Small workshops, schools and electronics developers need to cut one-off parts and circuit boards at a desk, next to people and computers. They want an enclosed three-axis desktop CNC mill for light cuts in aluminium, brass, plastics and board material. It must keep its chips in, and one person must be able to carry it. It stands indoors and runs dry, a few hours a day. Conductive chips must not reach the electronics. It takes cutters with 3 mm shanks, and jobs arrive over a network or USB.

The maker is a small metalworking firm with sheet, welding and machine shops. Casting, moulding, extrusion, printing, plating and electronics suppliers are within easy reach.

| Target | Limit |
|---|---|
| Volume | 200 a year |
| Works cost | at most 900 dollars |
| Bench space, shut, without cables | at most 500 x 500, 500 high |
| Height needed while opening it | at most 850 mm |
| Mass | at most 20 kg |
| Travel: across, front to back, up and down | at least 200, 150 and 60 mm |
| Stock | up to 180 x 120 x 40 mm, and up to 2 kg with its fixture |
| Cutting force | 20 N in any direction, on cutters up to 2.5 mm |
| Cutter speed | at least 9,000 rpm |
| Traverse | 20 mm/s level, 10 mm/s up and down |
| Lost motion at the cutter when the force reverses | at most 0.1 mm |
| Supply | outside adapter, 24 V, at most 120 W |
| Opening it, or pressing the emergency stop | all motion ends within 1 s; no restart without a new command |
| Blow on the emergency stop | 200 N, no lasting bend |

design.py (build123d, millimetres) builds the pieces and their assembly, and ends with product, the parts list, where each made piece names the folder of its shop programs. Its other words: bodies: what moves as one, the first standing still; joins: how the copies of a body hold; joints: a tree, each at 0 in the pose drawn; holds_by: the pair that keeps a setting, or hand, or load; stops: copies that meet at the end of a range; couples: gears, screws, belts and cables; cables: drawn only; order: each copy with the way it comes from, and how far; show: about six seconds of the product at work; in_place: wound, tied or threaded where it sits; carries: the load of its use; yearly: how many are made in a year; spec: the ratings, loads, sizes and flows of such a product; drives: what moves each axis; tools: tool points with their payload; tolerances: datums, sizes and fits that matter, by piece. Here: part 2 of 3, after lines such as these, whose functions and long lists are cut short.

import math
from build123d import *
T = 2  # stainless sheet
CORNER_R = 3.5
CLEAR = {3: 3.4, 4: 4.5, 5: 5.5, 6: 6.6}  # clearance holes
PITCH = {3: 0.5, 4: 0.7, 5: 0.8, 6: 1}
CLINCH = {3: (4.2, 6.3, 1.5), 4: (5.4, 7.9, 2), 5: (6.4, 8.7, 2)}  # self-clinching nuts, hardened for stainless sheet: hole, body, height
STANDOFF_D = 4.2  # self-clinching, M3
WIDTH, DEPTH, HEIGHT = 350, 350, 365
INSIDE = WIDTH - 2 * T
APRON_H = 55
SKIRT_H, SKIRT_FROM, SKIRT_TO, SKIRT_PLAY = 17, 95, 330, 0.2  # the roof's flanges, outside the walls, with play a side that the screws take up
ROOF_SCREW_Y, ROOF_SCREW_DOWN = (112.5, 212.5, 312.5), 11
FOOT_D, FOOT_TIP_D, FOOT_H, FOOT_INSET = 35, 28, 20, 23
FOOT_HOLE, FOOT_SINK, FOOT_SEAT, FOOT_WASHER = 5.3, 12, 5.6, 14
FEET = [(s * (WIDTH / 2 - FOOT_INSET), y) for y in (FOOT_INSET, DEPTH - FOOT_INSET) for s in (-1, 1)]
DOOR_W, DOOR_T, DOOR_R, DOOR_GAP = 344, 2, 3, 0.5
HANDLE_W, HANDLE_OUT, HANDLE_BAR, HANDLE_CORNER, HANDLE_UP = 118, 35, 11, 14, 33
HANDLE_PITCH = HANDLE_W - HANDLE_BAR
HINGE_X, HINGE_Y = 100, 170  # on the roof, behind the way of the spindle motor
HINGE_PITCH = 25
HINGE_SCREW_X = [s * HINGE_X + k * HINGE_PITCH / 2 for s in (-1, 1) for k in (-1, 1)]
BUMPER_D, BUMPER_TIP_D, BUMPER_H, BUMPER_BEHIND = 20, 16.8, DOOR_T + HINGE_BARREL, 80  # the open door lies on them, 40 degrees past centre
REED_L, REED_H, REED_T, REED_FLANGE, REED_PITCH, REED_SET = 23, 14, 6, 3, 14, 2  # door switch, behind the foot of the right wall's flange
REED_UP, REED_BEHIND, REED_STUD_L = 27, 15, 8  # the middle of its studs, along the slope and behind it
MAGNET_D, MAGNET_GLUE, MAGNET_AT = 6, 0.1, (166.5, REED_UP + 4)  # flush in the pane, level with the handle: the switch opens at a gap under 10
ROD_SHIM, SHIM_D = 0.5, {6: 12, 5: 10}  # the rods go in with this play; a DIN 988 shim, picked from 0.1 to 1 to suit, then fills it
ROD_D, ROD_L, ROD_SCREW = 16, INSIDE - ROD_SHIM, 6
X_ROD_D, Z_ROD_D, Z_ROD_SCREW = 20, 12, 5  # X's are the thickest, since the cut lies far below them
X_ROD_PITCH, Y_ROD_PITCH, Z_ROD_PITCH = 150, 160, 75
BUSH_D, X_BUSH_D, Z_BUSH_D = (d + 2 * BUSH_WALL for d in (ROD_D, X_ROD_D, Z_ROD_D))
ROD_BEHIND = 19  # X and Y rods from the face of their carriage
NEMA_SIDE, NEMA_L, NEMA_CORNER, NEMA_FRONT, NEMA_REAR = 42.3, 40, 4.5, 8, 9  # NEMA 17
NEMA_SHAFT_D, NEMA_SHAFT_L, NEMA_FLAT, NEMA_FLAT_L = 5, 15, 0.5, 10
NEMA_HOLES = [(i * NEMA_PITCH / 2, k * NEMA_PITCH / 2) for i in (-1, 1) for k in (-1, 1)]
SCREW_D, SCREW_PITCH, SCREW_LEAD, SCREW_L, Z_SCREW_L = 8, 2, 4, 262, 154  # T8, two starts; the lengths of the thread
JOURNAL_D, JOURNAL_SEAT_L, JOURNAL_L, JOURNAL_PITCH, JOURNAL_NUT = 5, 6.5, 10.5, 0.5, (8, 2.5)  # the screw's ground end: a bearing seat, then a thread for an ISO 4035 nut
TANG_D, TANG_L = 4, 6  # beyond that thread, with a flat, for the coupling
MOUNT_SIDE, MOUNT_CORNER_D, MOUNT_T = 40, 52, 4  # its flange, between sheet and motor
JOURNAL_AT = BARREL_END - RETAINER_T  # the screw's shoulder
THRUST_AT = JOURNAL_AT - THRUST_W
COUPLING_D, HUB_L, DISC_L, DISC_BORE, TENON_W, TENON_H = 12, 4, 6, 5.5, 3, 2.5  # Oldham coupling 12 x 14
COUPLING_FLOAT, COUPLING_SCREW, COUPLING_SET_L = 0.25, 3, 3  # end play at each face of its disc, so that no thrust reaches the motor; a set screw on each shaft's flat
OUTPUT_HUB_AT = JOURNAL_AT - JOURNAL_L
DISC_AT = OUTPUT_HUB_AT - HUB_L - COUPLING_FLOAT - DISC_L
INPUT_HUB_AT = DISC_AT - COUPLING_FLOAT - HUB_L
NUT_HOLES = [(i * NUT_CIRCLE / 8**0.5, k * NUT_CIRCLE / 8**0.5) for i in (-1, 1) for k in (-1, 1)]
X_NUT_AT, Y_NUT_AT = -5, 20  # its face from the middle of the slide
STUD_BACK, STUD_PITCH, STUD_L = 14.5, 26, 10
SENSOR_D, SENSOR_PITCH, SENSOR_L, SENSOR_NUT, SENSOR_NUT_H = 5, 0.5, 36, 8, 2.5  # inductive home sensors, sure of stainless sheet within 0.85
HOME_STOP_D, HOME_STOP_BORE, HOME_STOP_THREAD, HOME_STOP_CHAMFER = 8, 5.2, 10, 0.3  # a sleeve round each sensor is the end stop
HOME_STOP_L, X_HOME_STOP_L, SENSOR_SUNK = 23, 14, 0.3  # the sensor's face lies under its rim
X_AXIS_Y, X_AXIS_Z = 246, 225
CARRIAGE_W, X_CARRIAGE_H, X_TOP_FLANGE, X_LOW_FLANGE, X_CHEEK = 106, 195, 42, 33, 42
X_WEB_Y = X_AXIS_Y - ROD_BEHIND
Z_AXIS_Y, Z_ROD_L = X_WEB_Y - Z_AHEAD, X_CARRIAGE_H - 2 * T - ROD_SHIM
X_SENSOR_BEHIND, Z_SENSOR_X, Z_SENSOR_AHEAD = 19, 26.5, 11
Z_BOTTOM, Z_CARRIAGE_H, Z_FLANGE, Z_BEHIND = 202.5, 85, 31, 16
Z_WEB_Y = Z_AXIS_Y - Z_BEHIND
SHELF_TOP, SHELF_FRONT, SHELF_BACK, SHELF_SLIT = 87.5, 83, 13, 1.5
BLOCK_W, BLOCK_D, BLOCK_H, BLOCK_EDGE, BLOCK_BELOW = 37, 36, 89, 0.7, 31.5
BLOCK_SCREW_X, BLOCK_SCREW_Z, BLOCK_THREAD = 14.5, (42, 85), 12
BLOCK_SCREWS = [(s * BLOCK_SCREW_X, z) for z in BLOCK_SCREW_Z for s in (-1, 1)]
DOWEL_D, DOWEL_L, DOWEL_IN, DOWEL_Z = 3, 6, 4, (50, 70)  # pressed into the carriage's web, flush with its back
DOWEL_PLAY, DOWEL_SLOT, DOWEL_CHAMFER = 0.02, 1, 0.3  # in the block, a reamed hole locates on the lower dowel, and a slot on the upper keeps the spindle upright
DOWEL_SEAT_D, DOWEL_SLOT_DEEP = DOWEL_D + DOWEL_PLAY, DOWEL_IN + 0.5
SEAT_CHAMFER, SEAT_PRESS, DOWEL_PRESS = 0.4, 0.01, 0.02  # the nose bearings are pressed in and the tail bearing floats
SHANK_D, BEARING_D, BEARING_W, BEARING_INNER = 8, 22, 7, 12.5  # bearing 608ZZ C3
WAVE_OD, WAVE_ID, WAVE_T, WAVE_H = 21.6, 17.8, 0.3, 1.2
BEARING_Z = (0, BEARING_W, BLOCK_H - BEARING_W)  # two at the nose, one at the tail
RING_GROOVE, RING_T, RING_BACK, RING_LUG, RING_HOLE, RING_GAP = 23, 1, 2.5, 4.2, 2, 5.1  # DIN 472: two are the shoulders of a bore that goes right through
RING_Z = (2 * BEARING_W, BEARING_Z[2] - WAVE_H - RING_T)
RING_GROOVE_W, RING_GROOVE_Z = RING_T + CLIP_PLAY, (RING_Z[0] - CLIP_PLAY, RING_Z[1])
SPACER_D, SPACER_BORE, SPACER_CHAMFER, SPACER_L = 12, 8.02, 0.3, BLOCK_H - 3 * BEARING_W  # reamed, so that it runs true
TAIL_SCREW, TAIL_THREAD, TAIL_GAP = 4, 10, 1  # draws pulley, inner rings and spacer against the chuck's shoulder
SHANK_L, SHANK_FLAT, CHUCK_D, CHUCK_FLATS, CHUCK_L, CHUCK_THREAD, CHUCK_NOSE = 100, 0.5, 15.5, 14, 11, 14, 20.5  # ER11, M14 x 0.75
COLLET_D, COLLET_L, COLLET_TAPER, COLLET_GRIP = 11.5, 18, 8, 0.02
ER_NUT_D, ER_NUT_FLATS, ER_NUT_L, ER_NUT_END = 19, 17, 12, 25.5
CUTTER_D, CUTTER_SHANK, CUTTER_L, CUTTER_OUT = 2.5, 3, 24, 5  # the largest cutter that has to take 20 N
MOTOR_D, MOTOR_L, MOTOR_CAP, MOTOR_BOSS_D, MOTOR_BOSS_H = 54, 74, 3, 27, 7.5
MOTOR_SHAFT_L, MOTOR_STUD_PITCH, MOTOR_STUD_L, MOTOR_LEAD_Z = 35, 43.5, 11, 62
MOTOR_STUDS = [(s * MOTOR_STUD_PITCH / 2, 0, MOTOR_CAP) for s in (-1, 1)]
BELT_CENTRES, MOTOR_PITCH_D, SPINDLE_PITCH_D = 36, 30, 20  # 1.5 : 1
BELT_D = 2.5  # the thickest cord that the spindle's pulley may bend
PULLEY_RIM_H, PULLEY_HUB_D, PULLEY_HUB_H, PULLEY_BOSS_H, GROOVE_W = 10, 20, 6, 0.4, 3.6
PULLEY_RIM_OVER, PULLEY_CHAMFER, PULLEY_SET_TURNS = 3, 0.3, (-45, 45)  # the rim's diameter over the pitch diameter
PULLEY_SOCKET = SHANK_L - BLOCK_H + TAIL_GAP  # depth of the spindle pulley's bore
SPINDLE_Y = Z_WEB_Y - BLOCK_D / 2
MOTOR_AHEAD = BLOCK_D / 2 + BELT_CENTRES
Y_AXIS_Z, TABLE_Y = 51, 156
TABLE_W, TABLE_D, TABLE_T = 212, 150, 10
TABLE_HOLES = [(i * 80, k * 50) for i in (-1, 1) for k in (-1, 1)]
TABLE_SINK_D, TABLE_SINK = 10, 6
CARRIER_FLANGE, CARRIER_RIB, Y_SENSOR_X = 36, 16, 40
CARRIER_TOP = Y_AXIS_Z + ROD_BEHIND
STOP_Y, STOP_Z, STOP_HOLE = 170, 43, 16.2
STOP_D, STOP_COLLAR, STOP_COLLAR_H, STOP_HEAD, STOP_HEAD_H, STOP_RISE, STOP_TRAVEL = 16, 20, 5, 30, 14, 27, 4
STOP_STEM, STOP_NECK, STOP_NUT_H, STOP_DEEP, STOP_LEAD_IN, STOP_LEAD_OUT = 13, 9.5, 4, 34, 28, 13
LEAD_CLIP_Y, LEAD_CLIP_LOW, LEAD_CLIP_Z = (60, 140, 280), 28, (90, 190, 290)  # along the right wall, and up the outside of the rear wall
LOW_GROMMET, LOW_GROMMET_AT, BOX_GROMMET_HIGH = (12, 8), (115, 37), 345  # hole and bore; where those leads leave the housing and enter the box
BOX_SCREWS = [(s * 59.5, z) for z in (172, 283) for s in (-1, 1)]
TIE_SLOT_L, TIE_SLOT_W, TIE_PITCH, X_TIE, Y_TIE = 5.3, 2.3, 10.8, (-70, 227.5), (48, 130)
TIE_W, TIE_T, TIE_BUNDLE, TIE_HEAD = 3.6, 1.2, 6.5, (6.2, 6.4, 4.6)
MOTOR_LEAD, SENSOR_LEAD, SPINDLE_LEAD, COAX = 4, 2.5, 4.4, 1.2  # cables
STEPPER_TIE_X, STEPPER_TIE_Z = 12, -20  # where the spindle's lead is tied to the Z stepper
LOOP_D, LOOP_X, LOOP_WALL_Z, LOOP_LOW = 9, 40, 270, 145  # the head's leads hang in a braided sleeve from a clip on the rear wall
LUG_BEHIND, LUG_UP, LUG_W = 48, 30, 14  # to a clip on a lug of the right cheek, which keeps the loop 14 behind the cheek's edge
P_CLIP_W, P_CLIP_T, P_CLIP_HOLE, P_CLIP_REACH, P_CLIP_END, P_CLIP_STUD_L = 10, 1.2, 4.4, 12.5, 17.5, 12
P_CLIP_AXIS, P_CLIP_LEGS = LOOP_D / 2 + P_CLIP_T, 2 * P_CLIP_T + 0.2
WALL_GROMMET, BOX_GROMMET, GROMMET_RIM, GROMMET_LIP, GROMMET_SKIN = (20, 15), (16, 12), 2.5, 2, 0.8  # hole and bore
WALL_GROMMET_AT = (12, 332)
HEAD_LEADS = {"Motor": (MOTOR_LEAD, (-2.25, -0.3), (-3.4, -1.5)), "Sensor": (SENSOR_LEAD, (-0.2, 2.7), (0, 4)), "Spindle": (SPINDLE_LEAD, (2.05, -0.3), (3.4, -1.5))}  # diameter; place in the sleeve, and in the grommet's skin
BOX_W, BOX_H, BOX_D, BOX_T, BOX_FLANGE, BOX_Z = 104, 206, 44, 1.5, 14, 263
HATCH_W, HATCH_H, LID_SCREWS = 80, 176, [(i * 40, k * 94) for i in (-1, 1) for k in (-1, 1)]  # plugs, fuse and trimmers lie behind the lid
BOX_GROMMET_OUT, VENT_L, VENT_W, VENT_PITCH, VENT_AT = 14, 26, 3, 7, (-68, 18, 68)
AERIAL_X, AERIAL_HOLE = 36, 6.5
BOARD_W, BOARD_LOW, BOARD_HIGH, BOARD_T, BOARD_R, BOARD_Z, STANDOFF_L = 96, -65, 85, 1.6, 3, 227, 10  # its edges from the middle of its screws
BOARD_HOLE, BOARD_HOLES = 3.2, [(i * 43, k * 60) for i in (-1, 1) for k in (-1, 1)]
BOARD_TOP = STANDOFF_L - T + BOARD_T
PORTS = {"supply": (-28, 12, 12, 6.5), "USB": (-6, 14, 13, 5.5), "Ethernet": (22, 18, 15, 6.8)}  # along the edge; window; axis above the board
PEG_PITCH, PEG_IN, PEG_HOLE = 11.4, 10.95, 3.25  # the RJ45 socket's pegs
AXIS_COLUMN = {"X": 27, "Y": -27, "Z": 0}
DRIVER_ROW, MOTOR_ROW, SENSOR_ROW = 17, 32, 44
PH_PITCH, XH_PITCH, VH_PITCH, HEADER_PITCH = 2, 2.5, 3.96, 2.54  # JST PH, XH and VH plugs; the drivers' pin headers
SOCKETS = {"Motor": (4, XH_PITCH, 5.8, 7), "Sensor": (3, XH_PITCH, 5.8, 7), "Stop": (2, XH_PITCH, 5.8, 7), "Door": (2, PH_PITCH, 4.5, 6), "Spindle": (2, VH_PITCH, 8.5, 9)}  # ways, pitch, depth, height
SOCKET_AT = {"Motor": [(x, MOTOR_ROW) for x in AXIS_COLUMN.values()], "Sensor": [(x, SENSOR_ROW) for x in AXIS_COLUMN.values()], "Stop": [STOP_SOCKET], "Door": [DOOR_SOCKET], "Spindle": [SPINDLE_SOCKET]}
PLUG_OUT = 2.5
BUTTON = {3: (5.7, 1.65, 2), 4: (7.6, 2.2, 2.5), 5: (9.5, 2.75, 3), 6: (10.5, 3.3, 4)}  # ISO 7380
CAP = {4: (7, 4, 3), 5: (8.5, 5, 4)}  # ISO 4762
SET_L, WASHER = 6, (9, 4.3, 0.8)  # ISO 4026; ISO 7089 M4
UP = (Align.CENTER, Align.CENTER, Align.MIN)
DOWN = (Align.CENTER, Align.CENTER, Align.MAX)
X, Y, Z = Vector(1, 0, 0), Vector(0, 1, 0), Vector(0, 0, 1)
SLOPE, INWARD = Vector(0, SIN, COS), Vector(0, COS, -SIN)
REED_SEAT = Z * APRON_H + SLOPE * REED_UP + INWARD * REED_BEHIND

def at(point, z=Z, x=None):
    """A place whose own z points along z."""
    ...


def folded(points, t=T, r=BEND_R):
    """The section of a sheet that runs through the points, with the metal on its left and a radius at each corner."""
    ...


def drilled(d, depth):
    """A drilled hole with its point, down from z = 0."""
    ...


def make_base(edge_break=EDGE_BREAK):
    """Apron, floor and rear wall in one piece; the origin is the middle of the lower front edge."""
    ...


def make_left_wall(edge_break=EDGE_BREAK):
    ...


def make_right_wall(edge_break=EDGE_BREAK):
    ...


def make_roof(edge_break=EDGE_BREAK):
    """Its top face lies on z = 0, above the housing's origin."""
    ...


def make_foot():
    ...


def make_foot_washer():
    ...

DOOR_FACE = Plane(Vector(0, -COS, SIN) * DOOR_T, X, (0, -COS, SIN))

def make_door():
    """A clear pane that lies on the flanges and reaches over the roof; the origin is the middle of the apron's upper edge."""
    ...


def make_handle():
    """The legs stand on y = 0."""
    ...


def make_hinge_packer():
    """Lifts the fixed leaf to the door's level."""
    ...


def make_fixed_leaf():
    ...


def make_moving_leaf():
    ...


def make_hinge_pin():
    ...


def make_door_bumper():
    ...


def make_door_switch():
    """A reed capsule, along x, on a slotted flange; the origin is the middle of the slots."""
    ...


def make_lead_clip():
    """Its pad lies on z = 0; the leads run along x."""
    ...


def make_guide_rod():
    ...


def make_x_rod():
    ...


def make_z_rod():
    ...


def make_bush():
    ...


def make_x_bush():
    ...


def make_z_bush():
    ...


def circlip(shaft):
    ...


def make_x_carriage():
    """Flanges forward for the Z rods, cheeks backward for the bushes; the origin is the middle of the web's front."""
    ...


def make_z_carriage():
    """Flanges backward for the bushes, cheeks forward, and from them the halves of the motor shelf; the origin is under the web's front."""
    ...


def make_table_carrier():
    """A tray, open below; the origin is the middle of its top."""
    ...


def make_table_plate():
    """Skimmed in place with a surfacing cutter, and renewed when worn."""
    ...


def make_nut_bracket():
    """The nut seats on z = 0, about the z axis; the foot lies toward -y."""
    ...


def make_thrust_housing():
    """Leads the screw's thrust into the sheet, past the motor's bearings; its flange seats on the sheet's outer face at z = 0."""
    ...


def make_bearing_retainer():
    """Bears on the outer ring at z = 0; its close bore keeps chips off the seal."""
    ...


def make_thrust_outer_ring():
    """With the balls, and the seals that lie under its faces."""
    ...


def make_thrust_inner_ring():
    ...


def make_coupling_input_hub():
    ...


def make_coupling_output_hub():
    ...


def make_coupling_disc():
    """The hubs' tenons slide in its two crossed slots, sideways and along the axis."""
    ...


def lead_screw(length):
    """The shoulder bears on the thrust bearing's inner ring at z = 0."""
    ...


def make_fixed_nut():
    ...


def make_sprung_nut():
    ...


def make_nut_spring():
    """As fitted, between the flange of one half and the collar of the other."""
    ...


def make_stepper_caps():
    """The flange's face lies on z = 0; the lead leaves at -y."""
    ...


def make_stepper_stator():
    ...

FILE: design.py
def make_stepper_shaft():
    with BuildPart() as shaft:
        with Locations((0, 0, NEMA_SHAFT_L)):
            Cylinder(NEMA_SHAFT_D / 2, NEMA_SHAFT_L + NEMA_FRONT - 1.2, align=DOWN)
        chamfer(shaft.edges().group_by(Axis.Z)[-1], 0.3)
        with Locations((0, NEMA_SHAFT_D - NEMA_FLAT, NEMA_SHAFT_L)):
            Box(NEMA_SHAFT_D, NEMA_SHAFT_D, NEMA_FLAT_L, align=DOWN, mode=Mode.SUBTRACT)
    return shaft.part


def make_home_sensor():
    """The sensing face lies on z = 0 and looks along +z."""
    with BuildPart() as sensor:
        Cylinder(SENSOR_D / 2, SENSOR_L, align=DOWN)
        chamfer(sensor.edges().filter_by(GeomType.CIRCLE), 0.3)
    return sensor.part


def home_stop(length):
    """Screws on the sensor in place of its inner nut, and seats on the sheet at z = 0; plastic, so that the sensor doesn't see it."""
    with BuildPart() as stop:
        Cylinder(HOME_STOP_D / 2, length, align=UP)
        chamfer(stop.edges().filter_by(GeomType.CIRCLE), HOME_STOP_CHAMFER)
        with Locations((0, 0, length)):
            CounterBoreHole(SENSOR_D / 2, HOME_STOP_BORE / 2, length - HOME_STOP_THREAD)
    return stop.part


def make_home_stop():
    return home_stop(HOME_STOP_L)


def make_x_home_stop():
    return home_stop(X_HOME_STOP_L)


# ================================================================ spindle
def make_spindle_block():
    """The spindle's axis is z; the back, at +y, lies on the carriage."""
    with BuildPart() as block:
        Box(BLOCK_W, BLOCK_D, BLOCK_H, align=UP)
        chamfer(block.faces().sort_by(Axis.Y)[0].edges(), BLOCK_EDGE)
        with Locations((0, 0, BLOCK_H)):
            CounterBoreHole((BEARING_D - SEAT_PRESS) / 2, BEARING_D / 2, BLOCK_H - RING_Z[0])
        with Locations(*[(0, 0, z) for z in RING_GROOVE_Z]):
            Cylinder(RING_GROOVE / 2, RING_GROOVE_W, align=UP, mode=Mode.SUBTRACT)
        ends = block.edges().filter_by(GeomType.CIRCLE).group_by(Axis.Z)
        chamfer(ends[0] + ends[-1], SEAT_CHAMFER)
        with Locations(*[at((x, BLOCK_D / 2, z), Y) for x, z in BLOCK_SCREWS]):
            CounterBoreHole(4 / 2, CLEAR[4] / 2, BLOCK_D - BLOCK_THREAD)
        with Locations(at((0, BLOCK_D / 2, DOWEL_Z[0]), Y)):
            add(drilled(DOWEL_SEAT_D, DOWEL_IN + 1), mode=Mode.SUBTRACT)
        with BuildSketch(Plane((0, BLOCK_D / 2, DOWEL_Z[1]), Z, Y)):
            SlotCenterToCenter(DOWEL_SLOT, DOWEL_SEAT_D)
        extrude(amount=-DOWEL_SLOT_DEEP, mode=Mode.SUBTRACT)
        mouths = block.faces().sort_by(Axis.Y)[-1].inner_wires().filter_by(lambda w: abs(w.center().X) < DOWEL_D)
        chamfer(mouths.edges(), DOWEL_CHAMFER)
    return block.part


def ring(outside, bore, height, edge=0.0):
    with BuildPart() as part:
        Cylinder(outside / 2, height, align=UP)
        if edge:
            chamfer(part.edges().filter_by(GeomType.CIRCLE), edge)
        Hole(bore / 2)
    return part.part


def make_outer_ring():
    return ring(BEARING_D, BEARING_INNER + 0.1, BEARING_W, 0.3)


def make_inner_ring():
    return ring(BEARING_INNER, SHANK_D, BEARING_W)


def make_bearing_spacer():
    return ring(SPACER_D, SPACER_BORE, SPACER_L, SPACER_CHAMFER)


def make_bore_circlip():
    outer = RING_GROOVE / 2
    reach, across = outer - RING_LUG + RING_HOLE, RING_GAP / 2 + RING_HOLE
    turn = math.asin(across / reach)
    with BuildPart() as clip:
        with BuildSketch():
            Circle(outer + RING_BACK)
            with Locations((0, -0.2 * RING_BACK)):
                Circle(outer - 0.8 * RING_BACK, mode=Mode.SUBTRACT)
            with Locations(Rot(Z=math.degrees(turn)) * Pos(-RING_GAP / 4, -outer)):
                Rectangle(2 * RING_HOLE + RING_GAP / 2, 2 * RING_LUG)
            mirror(about=Plane.YZ)
            Circle(outer, mode=Mode.INTERSECT)
            Rectangle(RING_GAP, 2 * outer, align=(Align.CENTER, Align.MAX), mode=Mode.SUBTRACT)
            with Locations(*[(s * across, -reach * math.cos(turn)) for s in (-1, 1)]):
                Circle(RING_HOLE / 2, mode=Mode.SUBTRACT)
        extrude(amount=RING_T)
    return clip.part


def make_wave_washer():
    rise = (WAVE_H - WAVE_T) / 2
    turns = [math.radians(a) for a in range(0, 360, 10)]
    rims = [Edge.make_spline([(d / 2 * math.cos(a), d / 2 * math.sin(a), rise + rise * math.cos(3 * a)) for a in turns], periodic=True) for d in (WAVE_ID, WAVE_OD)]
    with BuildPart() as washer:
        extrude(Face.make_surface_from_curves(*rims), amount=WAVE_T, dir=Z)
    return washer.part


def collet_cone():
    """The ER11 collet's outside: 8 degrees into the chuck, 30 degrees into the nut."""
    waist = -ER_NUT_END + 3
    with BuildPart() as cone:
        with BuildSketch(Plane.XZ):
            tail = COLLET_D / 2 - (COLLET_L - 3) * math.tan(math.radians(COLLET_TAPER))
            Polygon((0, -ER_NUT_END), (COLLET_D / 2 - 3 * math.tan(math.radians(30)), -ER_NUT_END), (COLLET_D / 2, waist), (tail, COLLET_L - ER_NUT_END), (0, COLLET_L - ER_NUT_END), align=None)
        revolve(axis=Axis.Z)
    return cone.part


def make_chuck():
    """The shoulder that bears on the inner ring lies on z = 0."""
    with BuildPart() as chuck:
        Cylinder(SHANK_D / 2, SHANK_L, align=UP)
        chamfer(chuck.edges().group_by(Axis.Z)[-1], 0.5)
        with Locations((0, 0, SHANK_L)):
            Hole(TAIL_SCREW / 2, TAIL_THREAD)
        Cylinder(SPACER_D / 2, 1, align=DOWN)
        with BuildSketch(Plane.XY.offset(-1)):
            Circle(CHUCK_D / 2)
            Rectangle(CHUCK_D, CHUCK_FLATS, mode=Mode.INTERSECT)
        extrude(amount=1 - CHUCK_L)
        with Locations((0, 0, -CHUCK_L)):
            Cylinder(CHUCK_THREAD / 2, CHUCK_NOSE - CHUCK_L, align=DOWN)
        add(collet_cone(), mode=Mode.SUBTRACT)
        with Locations((0, 0, -3)):
            Cylinder(3.7, CHUCK_NOSE, align=DOWN, mode=Mode.SUBTRACT)
        with Locations(*[Rot(Z=turn) * at((0, SHANK_FLAT - SHANK_D / 2, BLOCK_H + PULLEY_BOSS_H + PULLEY_HUB_H / 2), -Y) for turn in PULLEY_SET_TURNS]):
            Box(SHANK_D, PULLEY_HUB_H, 1, align=UP, mode=Mode.SUBTRACT)
    return chuck.part


def make_collet():
    with BuildPart() as collet:
        add(collet_cone())
        with Locations((0, 0, -ER_NUT_END)):
            Cylinder((CUTTER_SHANK - COLLET_GRIP) / 2, COLLET_L, align=UP, mode=Mode.SUBTRACT)
            with PolarLocations(0, 3, angular_range=180):
                Box(COLLET_D + 1, 0.3, COLLET_L - 3, align=UP, mode=Mode.SUBTRACT)
    return collet.part


def make_collet_nut():
    with BuildPart() as nut:
        with BuildSketch(Plane.XY.offset(-ER_NUT_END)):
            Circle(ER_NUT_D / 2)
            RegularPolygon(ER_NUT_FLATS / 2, 6, major_radius=False, mode=Mode.INTERSECT)
        extrude(amount=ER_NUT_L / 2)
        with Locations((0, 0, ER_NUT_L - ER_NUT_END)):
            Cylinder(ER_NUT_D / 2, ER_NUT_L / 2, align=DOWN)
            Cylinder(CHUCK_THREAD / 2, ER_NUT_L - 3, align=DOWN, mode=Mode.SUBTRACT)
        add(collet_cone(), mode=Mode.SUBTRACT)
    return nut.part


def make_cutter():
    """A stub end mill with two flutes; its tip lies on z = 0."""
    with BuildPart() as cutter:
        Cylinder(CUTTER_D / 2, CUTTER_OUT, align=UP)
        with Locations((0, 0, CUTTER_OUT)):
            Cylinder(CUTTER_SHANK / 2, CUTTER_L - CUTTER_OUT, align=UP)
        with BuildSketch():
            with PolarLocations(CUTTER_D / 2, 2):
                Circle(CUTTER_D / 3)
        extrude(amount=CUTTER_OUT - 0.5, mode=Mode.SUBTRACT)
    return cutter.part


def pulley(pitch_d, boss):
    """For a round belt; the hub's lower face lies on z = 0. With a boss, that bears on an inner ring, and a web over the bore takes the tail screw."""
    middle = PULLEY_HUB_H + PULLEY_RIM_H / 2
    with BuildPart() as wheel:
        Cylinder(PULLEY_HUB_D / 2, PULLEY_HUB_H, align=UP)
        with Locations((0, 0, middle)):
            Cylinder((pitch_d + PULLEY_RIM_OVER) / 2, PULLEY_RIM_H)
        ends = wheel.edges().filter_by(GeomType.CIRCLE).group_by(Axis.Z)
        chamfer(ends[0] + ends[-1], PULLEY_CHAMFER)
        if boss:
            Cylinder(SPACER_D / 2, boss, align=DOWN)
            with Locations(at((0, 0, -boss), -Z)):
                CounterBoreHole(CLEAR[TAIL_SCREW] / 2, SHANK_D / 2, PULLEY_SOCKET)
        else:
            Hole(SHANK_D / 2)
        ends = wheel.edges().filter_by(GeomType.CIRCLE).group_by(Axis.Z)
        chamfer([end.sort_by(SortBy.RADIUS)[0] for end in (ends[0], ends[-1])], PULLEY_CHAMFER)
        with BuildSketch(Plane.XZ):
            with Locations(((pitch_d - BELT_D) / 2 + GROOVE_W, middle)):
                SlotOverall(2 * GROOVE_W, GROOVE_W)
        revolve(axis=Axis.Z, mode=Mode.SUBTRACT)
        with Locations(*[Rot(Z=turn) * at((0, 0, PULLEY_HUB_H / 2), -Y) for turn in PULLEY_SET_TURNS]):
            Cylinder(3 / 2, PULLEY_HUB_D, align=UP, mode=Mode.SUBTRACT)
    return wheel.part


def make_motor_pulley():
    return pulley(MOTOR_PITCH_D, 0)


def make_spindle_pulley():
    return pulley(SPINDLE_PITCH_D, PULLEY_BOSS_H)


def make_belt():
    """The motor's pulley turns about the origin, the spindle's at +x."""
    big, small = MOTOR_PITCH_D / 2, SPINDLE_PITCH_D / 2
    a = math.asin((big - small) / BELT_CENTRES)
    x1, y1, x2, y2 = big * math.sin(a), big * math.cos(a), BELT_CENTRES + small * math.sin(a), small * math.cos(a)
    with BuildPart() as belt:
        with BuildLine() as middle:
            Line((x1, y1), (x2, y2))
            ThreePointArc((x2, y2), (BELT_CENTRES + small, 0), (x2, -y2))
            Line((x2, -y2), (x1, -y1))
            ThreePointArc((x1, -y1), (-big, 0), (x1, y1))
        with BuildSketch(Plane((x1, y1, 0), z_dir=(math.cos(a), -math.sin(a), 0))):
            Circle(BELT_D / 2)
        sweep(path=middle.wire())
    return belt.part


def make_motor_can():
    """The motor's mounting face lies on z = 0; the shaft points down."""
    with BuildPart() as can:
        with Locations((0, 0, MOTOR_CAP)):
            Cylinder(MOTOR_D / 2, MOTOR_L - 2 * MOTOR_CAP, align=UP)
        with Locations(at((0, MOTOR_D / 2 - 1, MOTOR_LEAD_Z), Y)):  # the lead's bush
            Cylinder(4, 3, align=UP)
        with Locations(*MOTOR_STUDS):
            Cylinder(4 / 2, MOTOR_STUD_L + MOTOR_CAP, align=DOWN)
    return can.part


def make_motor_caps():
    with BuildPart() as caps:
        Cylinder(MOTOR_D / 2 - 0.2, MOTOR_CAP, align=UP)
        Cylinder(MOTOR_BOSS_D / 2, MOTOR_BOSS_H, align=DOWN)
        with Locations((0, 0, MOTOR_L)):
            Cylinder(MOTOR_D / 2 - 0.7, MOTOR_CAP, align=DOWN)
            Cylinder(MOTOR_BOSS_D / 2, MOTOR_BOSS_H, align=UP)
        rims = caps.edges().filter_by(GeomType.CIRCLE).group_by(Axis.Z)
        fillet(rims[0] + rims[-1], 1)
        with Locations((0, 0, MOTOR_CAP - 1)):
            Cylinder(SHANK_D / 2 + 0.1, MOTOR_CAP + MOTOR_BOSS_H, align=DOWN, mode=Mode.SUBTRACT)
        with Locations(*MOTOR_STUDS):
            Hole(CLEAR[4] / 2, MOTOR_CAP)
    return caps.part


def make_motor_shaft():
    with BuildPart() as shaft:
        with Locations((0, 0, -MOTOR_SHAFT_L)):
            Cylinder(SHANK_D / 2, MOTOR_SHAFT_L + MOTOR_CAP - 1.2, align=UP)
        chamfer(shaft.edges().group_by(Axis.Z)[0], 0.5)
        with Locations(*[Rot(Z=turn) * Pos(0, SHANK_FLAT - SHANK_D, -MOTOR_SHAFT_L) for turn in PULLEY_SET_TURNS]):
            Box(SHANK_D, SHANK_D, 15, align=UP, mode=Mode.SUBTRACT)
    return shaft.part

# ================================================================ controller
def make_controller_box():
    """Its flanges lie on z = 0; y points up, to the aerial."""
    w, h, top = BOX_W / 2 - BOX_T, BOX_H / 2 - BOX_T, BOX_D - BOX_T
    edge = BOX_W / 2 + BOX_FLANGE
    with BuildPart() as box:
        with BuildSketch(Plane.XZ):
            add(folded([(-edge, 0), (-w, 0), (-w, top), (w, top), (w, 0), (edge, 0)], BOX_T, BOX_T))
        extrude(amount=h - BOX_T, both=True)
        tips = box.edges().filter_by(Axis.Z).group_by(Axis.X)
        fillet(tips[0] + tips[-1], CORNER_R)
        with BuildSketch(Plane.YZ):
            add(folded([(-h, 0.3), (-h, top), (h, top), (h, 0.3)], BOX_T, BOX_T))
        extrude(amount=w - BOX_T, both=True)
        with BuildSketch():
            RectangleRounded(HATCH_W, HATCH_H, CORNER_R)
            with Locations(*LID_SCREWS):
                Circle(CLINCH[3][0] / 2)
            with Locations(*[(x, z - BOX_Z) for x, z in BOX_SCREWS]):
                Circle(CLEAR[4] / 2)
        extrude(amount=BOX_D, mode=Mode.SUBTRACT)
        with Locations(at((0, X_TIE[1] - BOX_Z, BOX_GROMMET_OUT), X)):
            Cylinder(BOX_GROMMET[0] / 2, BOX_W, mode=Mode.SUBTRACT)
        with Locations(at((-BOX_W / 2, BOX_GROMMET_HIGH - BOX_Z, BOX_GROMMET_OUT), -X)):
            Hole(BOX_GROMMET[0] / 2, BOX_T)
        with BuildSketch(Plane.XZ.offset(h)):
            for x, wide, high, above in PORTS.values():
                with Locations((x, BOARD_TOP + above)):
                    RectangleRounded(wide, high, 1.5)
        extrude(amount=BOX_T, mode=Mode.SUBTRACT)
        with BuildSketch(Plane.XZ.offset(-h)):
            with Locations((AERIAL_X, BOX_D / 2)):
                Circle(AERIAL_HOLE / 2)
        extrude(amount=-BOX_T, mode=Mode.SUBTRACT)
    return box.part


def make_box_lid():
    with BuildPart() as lid:
        with BuildSketch():
            RectangleRounded(BOX_W - 4 * BOX_T, BOX_H - 4 * BOX_T, CORNER_R)
            with Locations(*LID_SCREWS):
                Circle(CLEAR[3] / 2, mode=Mode.SUBTRACT)
            with Locations(*[(0, y) for y in VENT_AT]):
                with GridLocations(VENT_PITCH, 0, 11, 1):
                    SlotOverall(VENT_L, VENT_W, rotation=90, mode=Mode.SUBTRACT)
        extrude(amount=BOX_T)
    return lid.part


def socket_pins(kind):
    ways, pitch = SOCKETS[kind][:2]
    return [((k - (ways - 1) / 2) * pitch, 0) for k in range(ways)]


DRIVER_PINS = [((k - 3.5) * HEADER_PITCH, s * 2.5 * HEADER_PITCH) for k in range(8) for s in (-1, 1)]
PIN_HOLE = {"Motor": 0.95, "Sensor": 0.95, "Stop": 1, "Door": 0.75, "Spindle": 1.7, "Driver": 1}


def make_controller_board():
    with BuildPart() as board:
        with BuildSketch():
            with Locations((0, (BOARD_LOW + BOARD_HIGH) / 2)):
                RectangleRounded(BOARD_W, BOARD_HIGH - BOARD_LOW, BOARD_R)
            with Locations(*BOARD_HOLES):
                Circle(BOARD_HOLE / 2, mode=Mode.SUBTRACT)
            with Locations(*[(PORTS["Ethernet"][0] + s * PEG_PITCH / 2, BOARD_LOW + PEG_IN) for s in (-1, 1)]):
                Circle(PEG_HOLE / 2, mode=Mode.SUBTRACT)
            for kind, places in SOCKET_AT.items():
                with Locations(*[(x + dx, y + dy) for x, y in places for dx, dy in socket_pins(kind)]):
                    Circle(PIN_HOLE[kind] / 2, mode=Mode.SUBTRACT)
            with Locations(*[(x + dx, DRIVER_ROW + dy) for x in AXIS_COLUMN.values() for dx, dy in DRIVER_PINS]):
                Circle(PIN_HOLE["Driver"] / 2, mode=Mode.SUBTRACT)
        extrude(amount=BOARD_T)
    return board.part


def make_stepper_driver():
    """A DRV8825 module on its two headers, with a heat sink."""
    with BuildPart() as driver:
        with GridLocations(0, 5 * HEADER_PITCH, 1, 2):
            Box(8 * HEADER_PITCH, HEADER_PITCH, HEADER_PITCH, align=UP)
        with Locations(*DRIVER_PINS):
            Cylinder(PIN_HOLE["Driver"] / 2 - 0.05, 3, align=DOWN)
        with Locations((0, 0, HEADER_PITCH)):
            Box(8 * HEADER_PITCH, 6 * HEADER_PITCH, BOARD_T, align=UP)
        with Locations((0, 0, HEADER_PITCH + BOARD_T)):
            Box(9, 9, 2.5, align=UP)
            with GridLocations(2, 0, 5, 1):
                Box(1, 9, 7, align=UP)
    return driver.part


def plug_outline(kind, play):
    """A JST housing, keyed by a rib on one side."""
    ways, pitch, deep, _ = SOCKETS[kind]
    with BuildSketch() as outline:
        Rectangle(ways * pitch + 0.8 + play, deep - 1.8 + play)
        with Locations((0, -deep / 2 + 0.6)):
            Rectangle(1.5 + play, 1.2)
    return outline.sketch


def socket(kind):
    ways, pitch, deep, high = SOCKETS[kind]
    with BuildPart() as header:
        Box(ways * pitch + 2.4, deep, high, align=UP)
        extrude(Plane.XY.offset(1.5) * plug_outline(kind, -0.04), amount=high, mode=Mode.SUBTRACT)
        with Locations(*socket_pins(kind)):
            Cylinder(PIN_HOLE[kind] / 2 - 0.05, 3.4, align=DOWN)
    return header.part


def plug(kind):
    ways, pitch, deep, high = SOCKETS[kind]
    with BuildPart() as housing:
        extrude(Plane.XY.offset(1.5) * plug_outline(kind, 0), amount=high - 1.5)
        with Locations((0, 0, high)):
            Box(ways * pitch + 2.4, deep - 1, PLUG_OUT, align=UP)
    return housing.part


def make_stop_body():
    """The collar seats on z = 0."""
    with BuildPart() as body:
        Cylinder(STOP_COLLAR / 2, STOP_COLLAR_H, align=UP)
        fillet(body.edges().group_by(Axis.Z)[-1], 1.2)
        Cylinder(STOP_D / 2, STOP_NECK, align=DOWN)
        with Locations((0, 0, STOP_COLLAR_H)):
            Cylinder(STOP_STEM / 2 + 0.15, STOP_TRAVEL + 1, align=DOWN, mode=Mode.SUBTRACT)
    return body.part


def make_stop_head():
    with BuildPart() as head:
        with Locations((0, 0, STOP_RISE)):
            Cylinder(STOP_HEAD / 2, STOP_HEAD_H, align=DOWN)
        fillet(head.edges().group_by(Axis.Z)[-1], STOP_HEAD_H / 2)
        fillet(head.edges().group_by(Axis.Z)[0], 1.5)
        with Locations((0, 0, STOP_COLLAR_H - 1)):
            Cylinder(STOP_STEM / 2, STOP_RISE - STOP_HEAD_H, align=UP)
    return head.part


def make_stop_nut():
    with BuildPart() as nut:
        with BuildSketch(Plane.XY.offset(-T)):
            Circle(STOP_COLLAR / 2)
            with PolarLocations(STOP_COLLAR / 2, 12):
                Circle(1, mode=Mode.SUBTRACT)
            Circle(STOP_D / 2, mode=Mode.SUBTRACT)
        extrude(amount=-STOP_NUT_H)
    return nut.part


def make_stop_contacts():
    """A potted housing, shut against chips; its lead leaves along x."""
    with BuildPart() as contacts:
        with Locations((0, 0, -STOP_NECK)):
            Cylinder(STOP_COLLAR / 2, STOP_DEEP - STOP_NECK, align=DOWN)
        fillet(contacts.edges().group_by(Axis.Z)[0], 2)
        with Locations(at((0, 0, -STOP_LEAD_IN), X)):
            Cylinder(SENSOR_LEAD, STOP_LEAD_OUT, align=UP)
    return contacts.part


def make_aerial():
    """A stub aerial on its SMA bulkhead socket; the shoulder seats on z = 0."""
    with BuildPart() as aerial:
        Cylinder(4.5, 12, align=UP)
        with Locations((0, 0, 12)):
            Cone(4.5, 3.5, 38, align=UP)
        fillet(aerial.edges().group_by(Axis.Z)[-1], 2.5)
        Cylinder(6.35 / 2, 8, align=DOWN)
    return aerial.part


def grommet(hole, bore, panel):
    """The panel lies from z = 0 down."""
    with BuildPart() as rubber:
        with Locations((0, 0, GROMMET_LIP / 2), (0, 0, -panel - GROMMET_LIP / 2)):
            Cylinder(hole / 2 + GROMMET_RIM, GROMMET_LIP)
        fillet(rubber.edges().filter_by(GeomType.CIRCLE), 0.8)
        Cylinder(hole / 2, panel, align=DOWN)
        Hole(bore / 2)
        fillet(rubber.edges(Select.LAST).filter_by(GeomType.CIRCLE), 0.4)
    return rubber.part


def make_wall_grommet():
    """Its skin is pierced for each lead and closes round it, so that no chips reach the board; the leads' contacts pass, and then go into their plugs."""
    with BuildPart() as rubber:
        add(grommet(*WALL_GROMMET, T))
        with BuildSketch(Plane.XY.offset(GROMMET_LIP)):
            Circle(WALL_GROMMET[0] / 2)
            for d, _, place in HEAD_LEADS.values():
                with Locations(place):
                    Circle(d / 2, mode=Mode.SUBTRACT)
        extrude(amount=-GROMMET_SKIN)
    return rubber.part


def make_p_clip():
    """Drawn shut on the sleeve, which runs along y; the lower leg lies on z = 0, with the stud at +x."""
    with BuildPart() as clip:
        with BuildSketch(Plane.XZ):
            Rectangle(P_CLIP_END, P_CLIP_LEGS, align=Align.MIN)
            with Locations((0, P_CLIP_AXIS)):
                Circle(P_CLIP_AXIS)
                Circle(LOOP_D / 2, mode=Mode.SUBTRACT)
            with Locations((0, P_CLIP_T)):
                Rectangle(P_CLIP_END, P_CLIP_LEGS - 2 * P_CLIP_T, align=Align.MIN, mode=Mode.SUBTRACT)
        extrude(amount=P_CLIP_W / 2, both=True)
        fillet(clip.edges().filter_by(Axis.Z).group_by(Axis.X)[-1], 0.4 * P_CLIP_W)
        with Locations((P_CLIP_REACH, 0)):
            Hole(P_CLIP_HOLE / 2)
    return clip.part


def make_cable_tie():
    """Drawn through two slots and round a bundle that runs along x; the sheet lies from z = 0 down."""
    half = (TIE_PITCH - TIE_SLOT_W) / 2 + 0.2
    with BuildPart() as tie:
        with BuildSketch(Plane.YZ) as loop:
            for grow, mode in ((TIE_T, Mode.ADD), (0, Mode.SUBTRACT)):
                with BuildSketch(mode=mode):
                    with Locations((0, TIE_BUNDLE - half)):
                        Circle(half + grow)
                        Rectangle(2 * (half + grow), TIE_BUNDLE - half + T + grow, align=(Align.CENTER, Align.MAX))
        extrude(amount=TIE_W / 2, both=True)
        with Locations((0, 0, TIE_BUNDLE + 0.2)):
            Box(*TIE_HEAD, align=UP)
    return tie.part


def make_stepper_tie():
    """Round a stator on the z axis, and a lead on its +y face."""
    half, cut, lead_r = NEMA_SIDE / 2, NEMA_SIDE / 2 - NEMA_CORNER, SPINDLE_LEAD / 2
    with BuildPart() as tie:
        with BuildSketch():
            inside = Polygon((-cut, half), (-half, cut), (-half, -cut), (-cut, -half), (cut, -half), (half, -cut), (half, cut),
                             (STEPPER_TIE_X + lead_r, half + SPINDLE_LEAD), (STEPPER_TIE_X - lead_r / 2, half + SPINDLE_LEAD), align=None)
            offset(amount=TIE_T)
            add(inside, mode=Mode.SUBTRACT)
        extrude(amount=TIE_W / 2, both=True)
        with Locations(at((0, -half - 0.2, 0), -Y)):
            Box(*TIE_HEAD, align=UP)
    return tie.part


# ================================================================ standard parts
def hexagon(flats):
    with BuildSketch() as outline:
        RegularPolygon(flats / 2, 6, major_radius=False)
    return outline.sketch


def shank(d, length):
    with BuildPart() as part:
        Cylinder(d / 2, length, align=DOWN)
        chamfer(part.edges().group_by(Axis.Z)[0], 0.6 * PITCH[d])
    return part.part


def button_screw(d, length):
    head, high, key = BUTTON[d]
    with BuildPart() as screw:
        with BuildSketch(Plane.XZ):
            with BuildLine():
                Polyline((0.2 * head + 0.3, high), (0, high), (0, 0), (head / 2, 0), (head / 2, 0.15 * high))
                RadiusArc((head / 2, 0.15 * high), (0.2 * head + 0.3, high), -0.6 * head)
            make_face()
        revolve(axis=Axis.Z)
        add(shank(d, length))
        extrude(Plane.XY.offset(high) * hexagon(key), amount=-0.6 * high, mode=Mode.SUBTRACT)
    return screw.part


def cap_screw(d, length):
    head, high, key = CAP[d]
    with BuildPart() as screw:
        Cylinder(head / 2, high, align=UP)
        chamfer(screw.edges().group_by(Axis.Z)[-1], 0.1 * d)
        add(shank(d, length))
        extrude(Plane.XY.offset(high) * hexagon(key), amount=-0.55 * high, mode=Mode.SUBTRACT)
    return screw.part


def set_screw(d, length=SET_L):
    with BuildPart() as screw:
        add(shank(d, length))
        extrude(hexagon(d / 2), amount=-min(2, 0.4 * length), mode=Mode.SUBTRACT)
    return screw.part


def hex_nut(d, flats, high):
    with BuildPart() as nut:
        extrude(hexagon(flats), amount=high)
        Hole(d / 2)
    return nut.part


def make_lock_nut():
    """ISO 10511 M4."""
    with BuildPart() as nut:
        extrude(hexagon(7), amount=3.2)
        Cylinder(6.6 / 2, 5, align=UP)
        fillet(nut.edges().group_by(Axis.Z)[-1], 0.5)
        Hole(4 / 2)
    return nut.part


def clinch_nut(d):
    hole, body, high = CLINCH[d]
    with BuildPart() as nut:
        Cylinder(body / 2, high, align=UP)
        Cylinder(hole / 2, 0.9, align=DOWN)
        Hole(d / 2)
    return nut.part


def pin(d, length):
    with BuildPart() as part:
        Cylinder(d / 2, length, align=UP)
        chamfer(part.edges().group_by(Axis.Z)[-1], 0.1 * d)
    return part.part


# ================================================================ places
ROOF_Z = FOOT_H + HEIGHT
HOUSING, ROOF, DOOR = Pos(0, 0, FOOT_H), Pos(0, 0, ROOF_Z), Pos(0, 0, FOOT_H + APRON_H)
HANDLE = DOOR * DOOR_FACE.location * Pos(0, HANDLE_UP)
HINGES = [at((s * HINGE_X, HINGE_Y, ROOF_Z + DOOR_T), Z, -Y) for s in (-1, 1)]
X_CARRIAGE, Z_CARRIAGE, CARRIER = Pos(0, X_WEB_Y, X_AXIS_Z), Pos(0, Z_WEB_Y, Z_BOTTOM), Pos(0, TABLE_Y, CARRIER_TOP)
X_TOP = X_AXIS_Z + X_CARRIAGE_H / 2
MOUNTS = [at((-WIDTH / 2, X_AXIS_Y, X_AXIS_Z), X, Z), at((0, DEPTH, Y_AXIS_Z), -Y, -X), at((0, Z_AXIS_Y, X_TOP), -Z, X)]
STEPPERS = [place * Pos(0, 0, -MOUNT_T) for place in MOUNTS]
ROTORS = [place * Rot(Z=turn) for place, turn in zip(MOUNTS, (-110, 180, 45))]
SET_SEATS = ((NEMA_SHAFT_D, INPUT_HUB_AT + HUB_L / 2), (TANG_D, OUTPUT_HUB_AT - HUB_L / 2))
NUTS = [at((X_NUT_AT, X_AXIS_Y, X_AXIS_Z), -X, Z), at((0, TABLE_Y + Y_NUT_AT, Y_AXIS_Z), -Y, -X), at((0, Z_AXIS_Y, Z_BOTTOM + T))]
STUDS = [place * at((s * STUD_PITCH / 2, -ROD_BEHIND, -STUD_BACK), Y) for place in NUTS[:2] for s in (-1, 1)]
RODS = [at((-INSIDE / 2, X_AXIS_Y, X_AXIS_Z + s * X_ROD_PITCH / 2), X) for s in (-1, 1)] + [at((s * Y_ROD_PITCH / 2, T, Y_AXIS_Z), Y) for s in (-1, 1)]
Z_RODS = [at((s * Z_ROD_PITCH / 2, Z_AXIS_Y, X_TOP - T), -Z) for s in (-1, 1)]
BUSHES = [at((s * CARRIAGE_W / 2, X_AXIS_Y, X_AXIS_Z + k * X_ROD_PITCH / 2), -X * s, -Z * s) for s in (-1, 1) for k in (-1, 1)]
BUSHES += [at((k * Y_ROD_PITCH / 2, TABLE_Y + s * TABLE_D / 2, Y_AXIS_Z), -Y * s, X * s) for s in (-1, 1) for k in (-1, 1)]
Z_BUSHES = [at((k * Z_ROD_PITCH / 2, Z_AXIS_Y, Z_BOTTOM + z), Z * s, -X * s) for z, s in ((0, 1), (Z_CARRIAGE_H, -1)) for k in (-1, 1)]
SENSOR_SEATS = [at((-WIDTH / 2, X_AXIS_Y + X_SENSOR_BEHIND, X_AXIS_Z - X_ROD_PITCH / 2), X, Z), at((Y_SENSOR_X, DEPTH, Y_AXIS_Z), -Y), at((Z_SENSOR_X, X_WEB_Y - Z_SENSOR_AHEAD, X_TOP), -Z, Y)]
SENSORS = [seat * Pos(0, 0, T + length - SENSOR_SUNK) for seat, length in zip(SENSOR_SEATS, (X_HOME_STOP_L, HOME_STOP_L, HOME_STOP_L))]
SPINDLE = Pos(0, SPINDLE_Y, Z_BOTTOM - BLOCK_BELOW)
MOTOR = Pos(0, Z_WEB_Y - MOTOR_AHEAD, Z_BOTTOM + SHELF_TOP)
PULLEY_Z = Z_BOTTOM - BLOCK_BELOW + BLOCK_H + PULLEY_BOSS_H
PULLEYS = [Pos(0, Z_WEB_Y - MOTOR_AHEAD, PULLEY_Z), Pos(0, SPINDLE_Y, PULLEY_Z)]
TIP = SPINDLE * Pos(0, 0, -ER_NUT_END - CUTTER_OUT)
BOX = at((0, DEPTH, BOX_Z), Y, -X)
BOARD = at((0, DEPTH + STANDOFF_L - T, BOARD_Z), Y, -X)
STOP, AERIAL = at((WIDTH / 2, STOP_Y, STOP_Z), X), BOX * at((AERIAL_X, BOX_H / 2, BOX_D / 2), Y)
PLUGS = {kind: [BOARD * Pos(x, y, BOARD_T) for x, y in places] for kind, places in SOCKET_AT.items()}
TIES = [at((X_TIE[0], DEPTH, X_TIE[1]), Y), at((Y_TIE[0], DEPTH, Y_TIE[1]), Y, Z)]
P_CLIPS = [at((LOOP_X, DEPTH - T, LOOP_WALL_Z), -Y, -X), at((CARRIAGE_W / 2 - T, X_WEB_Y + LUG_BEHIND + P_CLIP_REACH, X_AXIS_Z + LUG_UP), -X, -Y)]
ROOF_SEATS = [at((s * WIDTH / 2, y, ROOF_Z - ROOF_SCREW_DOWN), X * s) for s in (-1, 1) for y in ROOF_SCREW_Y]
BOX_SEATS = [at((x, DEPTH, z), Y) for x, z in BOX_SCREWS]
DOOR_SEATS, LEAF_SEATS = ([ROOF * Pos(x, HINGE_Y + s * HINGE_PITCH / 2) for x in HINGE_SCREW_X] for s in (-1, 1))
LID = BOX * Pos(0, 0, BOX_D)
REED = HOUSING * at(REED_SEAT + X * INSIDE / 2, -X, -SLOPE)
LEAD_CLIPS = [at((INSIDE / 2, y, LEAD_CLIP_LOW), -X) for y in LEAD_CLIP_Y] + [at((LOW_GROMMET_AT[0], DEPTH, z), Y, Z) for z in LEAD_CLIP_Z]
FLIP = Rot(X=180)


def each(places, piece):
    return [place * piece for place in places]


if __name__ == "__main__":
    assembly = Compound(children=[
        HOUSING * make_base(),  # Base-1
        HOUSING * Pos(-WIDTH / 2, 0) * make_left_wall(),  # Left wall-1
        HOUSING * Pos(WIDTH / 2, 0) * make_right_wall(),  # Right wall-1
        ROOF * make_roof(),  # Roof-1
        *each([seat * Pos(0, 0, SKIRT_PLAY + T) for seat in ROOF_SEATS], button_screw(4, 6)),  # Roof screw
        *each([seat * Pos(0, 0, -T) * FLIP for seat in ROOF_SEATS + BOX_SEATS], clinch_nut(4)),  # Panel nut
        *each([HOUSING * Pos(x, y) for x, y in FEET], make_foot()),  # Foot
        *each([HOUSING * Pos(x, y) for x, y in FEET], make_foot_washer()),  # Foot washer
        *each([HOUSING * Pos(x, y, -FOOT_SEAT) * FLIP for x, y in FEET], cap_screw(5, 10)),  # Foot screw
        *each([HOUSING * Pos(x, y, T) for x, y in FEET] + [CARRIER * Pos(x, y, -T) * FLIP for x, y in TABLE_HOLES], clinch_nut(5)),  # Clinch nut
        DOOR * make_door(),  # Door-1
        HANDLE * Rot(X=90) * make_handle(),  # Handle-1
        *each([HANDLE * Pos(s * HANDLE_PITCH / 2, 0, -DOOR_T) * FLIP for s in (-1, 1)], button_screw(4, 12)),  # Handle screw
        *each([ROOF * Pos(s * HINGE_X, HINGE_Y + HINGE_PITCH / 2) for s in (-1, 1)], make_hinge_packer()),  # Hinge packer
        *each(HINGES, make_fixed_leaf()),  # Fixed leaf
        *each(HINGES, make_moving_leaf()),  # Moving leaf
        *each(HINGES, make_hinge_pin()),  # Hinge pin
        *each([seat * FLIP for seat in DOOR_SEATS], ring(*WASHER)),  # Door washer
        *each([seat * FLIP * Pos(0, 0, under) for seats, under in ((DOOR_SEATS, WASHER[2]), (LEAF_SEATS, T)) for seat in seats], button_screw(4, 8)),  # Hinge screw
        *each([ROOF * Pos(s * HINGE_X, HINGE_Y + BUMPER_BEHIND) * FLIP for s in (-1, 1)], make_door_bumper()),  # Door bumper
        DOOR * DOOR_FACE.location * Pos(MAGNET_AT) * FLIP * pin(MAGNET_D, DOOR_T),  # Door magnet-1
        REED * make_door_switch(),  # Door switch-1
        *each([REED * Pos(s * REED_PITCH / 2, 0, -T) for s in (-1, 1)], pin(3, REED_STUD_L)),  # Switch stud
        *each([REED * Pos(s * REED_PITCH / 2, 0, REED_FLANGE) for s in (-1, 1)], hex_nut(3, 5.5, 2.4)),  # Switch nut
        *each(LEAD_CLIPS, make_lead_clip()),  # Lead clip
        *each(RODS[:2], make_x_rod()),  # X rod
        *each(RODS[2:], make_guide_rod()),  # Guide rod
        *each([place * end for place in RODS for end in (Pos(0, 0, -T) * FLIP, Pos(0, 0, ROD_L + ROD_SHIM + T))], button_screw(ROD_SCREW, 12)),  # Rod screw
        *each([place * Pos(0, 0, ROD_L) for place in RODS], ring(SHIM_D[ROD_SCREW], ROD_SCREW, ROD_SHIM)),  # Rod shim
        *each(Z_RODS, make_z_rod()),  # Z rod
        *each([place * end for place in Z_RODS for end in (Pos(0, 0, -T) * FLIP, Pos(0, 0, Z_ROD_L + ROD_SHIM + T))], button_screw(Z_ROD_SCREW, 12)),  # Z rod screw
        *each([place * Pos(0, 0, Z_ROD_L) for place in Z_RODS], ring(SHIM_D[Z_ROD_SCREW], Z_ROD_SCREW, ROD_SHIM)),  # Z rod shim
        *each(BUSHES[:4], make_x_bush()),  # X bush
        *each(BUSHES[4:], make_bush()),  # Bush
        *each([place * Pos(0, 0, T) for place in BUSHES[:4]], circlip(X_BUSH_D)),  # X circlip
        *each([place * Pos(0, 0, T) for place in BUSHES[4:]], circlip(BUSH_D)),  # Circlip
        *each(Z_BUSHES, make_z_bush()),  # Z bush
        *each([place * Pos(0, 0, T) for place in Z_BUSHES], circlip(Z_BUSH_D)),  # Z circlip
        X_CARRIAGE * make_x_carriage(),  # X carriage-1
        Z_CARRIAGE * make_z_carriage(),  # Z carriage-1
        CARRIER * make_table_carrier(),  # Table carrier-1
        CARRIER * make_table_plate(),  # Table plate-1
        *each([CARRIER * Pos(x, y, TABLE_T - TABLE_SINK) for x, y in TABLE_HOLES], button_screw(5, 10)),  # Table screw
        *each(STEPPERS, make_stepper_caps()),  # Stepper caps
        *each(STEPPERS, make_stepper_stator()),  # Stepper stator
        *each([place * Pos(0, 0, -MOUNT_T) for place in ROTORS], make_stepper_shaft()),  # Stepper shaft
        *each([place * Pos(x, y, T) for place in MOUNTS for x, y in NEMA_HOLES], button_screw(3, 10)),  # Stepper screw
        *each(MOUNTS, make_thrust_housing()),  # Thrust housing
        *each([place * Pos(0, 0, THRUST_AT) for place in MOUNTS], make_thrust_outer_ring()),  # Thrust bearing outer ring
        *each([place * Pos(0, 0, THRUST_AT) for place in ROTORS], make_thrust_inner_ring()),  # Thrust bearing inner ring
        *each([place * Pos(0, 0, JOURNAL_AT) for place in MOUNTS], make_bearing_retainer()),  # Bearing retainer
        *each([place * Pos(0, 0, THRUST_AT) * FLIP for place in ROTORS], hex_nut(JOURNAL_D, *JOURNAL_NUT)),  # Journal nut
        *each([place * Pos(0, 0, INPUT_HUB_AT) for place in ROTORS], make_coupling_input_hub()),  # Coupling input hub
        *each([place * Pos(0, 0, DISC_AT) for place in ROTORS], make_coupling_disc()),  # Coupling disc
        *each([place * Pos(0, 0, OUTPUT_HUB_AT) * Rot(Y=180) for place in ROTORS], make_coupling_output_hub()),  # Coupling output hub
        *each([place * at((0, d / 2 - NEMA_FLAT + COUPLING_SET_L, along), Y) for place in ROTORS for d, along in SET_SEATS], set_screw(COUPLING_SCREW, COUPLING_SET_L)),  # Coupling screw
        *each([place * Pos(0, 0, JOURNAL_AT) for place in ROTORS[:2]], lead_screw(SCREW_L)),  # Lead screw
        ROTORS[2] * Pos(0, 0, JOURNAL_AT) * lead_screw(Z_SCREW_L),  # Z lead screw-1
        *each(NUTS, make_fixed_nut()),  # Fixed nut
        *each(NUTS, make_sprung_nut()),  # Sprung nut
        *each(NUTS, make_nut_spring()),  # Nut spring
        *each([place * Pos(x, y, -T) * FLIP for place in NUTS for x, y in NUT_HOLES], button_screw(3, 6)),  # Nut screw
        *each(NUTS[:2], make_nut_bracket()),  # Nut bracket
        *each(STUDS, pin(4, STUD_L)),  # Bracket stud
        *each([place * Pos(0, 0, 2 * T) for place in STUDS], make_lock_nut()),  # Bracket nut
        *each(SENSORS, make_home_sensor()),  # Home sensor
        *each([seat * FLIP for seat in SENSOR_SEATS], hex_nut(SENSOR_D, SENSOR_NUT, SENSOR_NUT_H)),  # Sensor nut
        SENSOR_SEATS[0] * Pos(0, 0, T) * make_x_home_stop(),  # X home stop-1
        *each([seat * Pos(0, 0, T) for seat in SENSOR_SEATS[1:]], make_home_stop()),  # Home stop
        SPINDLE * make_spindle_block(),  # Spindle block-1
        *each([SPINDLE * at((x, BLOCK_D / 2 + T, z), Y) for x, z in BLOCK_SCREWS], cap_screw(4, 35)),  # Block screw
        *each([SPINDLE * at((0, BLOCK_D / 2 - DOWEL_IN, z), Y) for z in DOWEL_Z], pin(DOWEL_D, DOWEL_L)),  # Block dowel

        *each([SPINDLE * Pos(0, 0, z) for z in BEARING_Z], make_outer_ring()),  # Bearing outer ring
        *each([SPINDLE * Pos(0, 0, z) for z in BEARING_Z], make_inner_ring()),  # Bearing inner ring
        *each([SPINDLE * Pos(0, 0, z) for z in RING_Z], make_bore_circlip()),  # Bore circlip
        SPINDLE * Pos(0, 0, 2 * BEARING_W) * make_bearing_spacer(),  # Bearing spacer-1
        SPINDLE * Pos(0, 0, BEARING_Z[2] - WAVE_H) * make_wave_washer(),  # Wave washer-1
        SPINDLE * make_chuck(),  # Chuck-1
        SPINDLE * make_collet(),  # Collet-1
        SPINDLE * make_collet_nut(),  # Collet nut-1
        TIP * make_cutter(),  # Cutter-1
        MOTOR * make_motor_can(),  # Motor can-1
        MOTOR * make_motor_caps(),  # Motor caps-1
        MOTOR * make_motor_shaft(),  # Motor shaft-1
        *each([MOTOR * Pos(s * MOTOR_STUD_PITCH / 2, 0, -T) * FLIP for s in (-1, 1)], make_lock_nut()),  # Motor nut
        PULLEYS[0] * make_motor_pulley(),  # Motor pulley-1
        PULLEYS[1] * make_spindle_pulley(),  # Spindle pulley-1
        PULLEYS[1] * Pos(0, 0, PULLEY_HUB_H + PULLEY_RIM_H) * button_screw(TAIL_SCREW, 12),  # Tail screw-1
        *each([place * Rot(Z=turn) * at((0, SHANK_FLAT - SHANK_D / 2 - SET_L, PULLEY_HUB_H / 2), -Y) for place in PULLEYS for turn in PULLEY_SET_TURNS], set_screw(3)),  # Pulley screw
        PULLEYS[0] * Pos(0, 0, PULLEY_HUB_H + PULLEY_RIM_H / 2) * Rot(Z=90) * make_belt(),  # Belt-1
        *each([BOARD * Pos(x, y, -STANDOFF_L) for x, y in BOARD_HOLES], ring(STANDOFF_D, 3, STANDOFF_L)),  # Standoff
        BOARD * make_controller_board(),  # Controller board-1
        *each([BOARD * Pos(x, y, BOARD_T) for x, y in BOARD_HOLES], button_screw(3, 6)),  # Board screw
        *each([BOARD * Pos(x, DRIVER_ROW, BOARD_T) for x in AXIS_COLUMN.values()], make_stepper_driver()),  # Stepper driver
        *each(PLUGS["Motor"], socket("Motor")),  # Motor socket
        *each(PLUGS["Motor"], plug("Motor")),  # Motor plug
        *each(PLUGS["Sensor"], socket("Sensor")),  # Sensor socket
        *each(PLUGS["Sensor"], plug("Sensor")),  # Sensor plug
        *each(PLUGS["Spindle"], socket("Spindle")),  # Spindle socket
        *each(PLUGS["Spindle"], plug("Spindle")),  # Spindle plug
        *each(PLUGS["Stop"], socket("Stop")),  # Stop socket
        *each(PLUGS["Stop"], plug("Stop")),  # Stop plug
        *each(PLUGS["Door"], socket("Door")),  # Door socket
        *each(PLUGS["Door"], plug("Door")),  # Door plug
        BOX * make_controller_box(),  # Controller box-1
        *each([seat * Pos(0, 0, BOX_T) for seat in BOX_SEATS], button_screw(4, 6)),  # Box screw
        LID * make_box_lid(),  # Box lid-1
        *each([LID * Pos(x, y, -BOX_T) * FLIP for x, y in LID_SCREWS], clinch_nut(3)),  # Lid nut
        *each([LID * Pos(x, y, BOX_T) for x, y in LID_SCREWS], button_screw(3, 6)),  # Lid screw
        *each([at((s * BOX_W / 2, DEPTH + BOX_GROMMET_OUT, z), X * s) for s, z in ((-1, X_TIE[1]), (1, X_TIE[1]), (1, BOX_GROMMET_HIGH))], grommet(*BOX_GROMMET, BOX_T)),  # Box grommet
        at((WALL_GROMMET_AT[0], DEPTH - T, WALL_GROMMET_AT[1]), -Y) * make_wall_grommet(),  # Wall grommet-1
        at((LOW_GROMMET_AT[0], DEPTH, LOW_GROMMET_AT[1]), Y) * grommet(*LOW_GROMMET, T),  # Low grommet-1
        *each(P_CLIPS, make_p_clip()),  # Loop clip
        *each([place * Pos(P_CLIP_REACH, 0, -T) for place in P_CLIPS], pin(4, P_CLIP_STUD_L)),  # Clip stud
        *each([place * Pos(P_CLIP_REACH, 0, P_CLIP_LEGS) for place in P_CLIPS], ring(*WASHER)),  # Clip washer
        *each([place * Pos(P_CLIP_REACH, 0, P_CLIP_LEGS + WASHER[2]) for place in P_CLIPS], make_lock_nut()),  # Clip nut
        *each(TIES, make_cable_tie()),  # Cable tie
        STEPPERS[2] * Pos(0, 0, STEPPER_TIE_Z) * make_stepper_tie(),  # Stepper tie-1
        STOP * make_stop_body(),  # Stop body-1
        STOP * make_stop_head(),  # Stop head-1
        STOP * make_stop_nut(),  # Stop nut-1
        STOP * make_stop_contacts(),  # Stop contacts-1
        AERIAL * make_aerial(),  # Aerial-1
        AERIAL * Pos(0, 0, -BOX_T) * FLIP * hex_nut(6.35, 8, 2),  # Aerial nut-1
    ])


# ================================================================ product
def copies(piece, *numbers):
    return [f"{piece}-{n}" for n in numbers]


def span(piece, first, last):
    return copies(piece, *range(first, last + 1))


def made(folder, material, finish, **more):
    return {"folder": folder, "material": material, "finish": finish, **more}


def bought(name, material, finish, grams, **more):
    return {"bought": name, "material": material, "finish": finish, "grams": grams, **more}


def standard(name, finish="stainless steel"):
    return {"bought": name, "finish": finish}


def clinched(name):
    """Hardened, so that it can be pressed into stainless sheet."""
    return {**standard(name), "material": "hardened stainless steel, for sheet to 92 HRB"}


def thread(male, d, pitch, start, end, x=0, y=0):
    return {"male": male, "d": d, "pitch": pitch, "from": [x, y, start], "to": [x, y, end]}


def put(names, way, travel):
    return {"put": [names] if isinstance(names, str) else names, "from": list(way), "travel": travel}


def lower_in(names, way):
    """Down through the open top, and the last 20 toward a wall."""
    return {"put": names, "path": [list(way * 20), list(Z * HEIGHT)]}


def axis_of(place):
    return Plane(place).z_dir
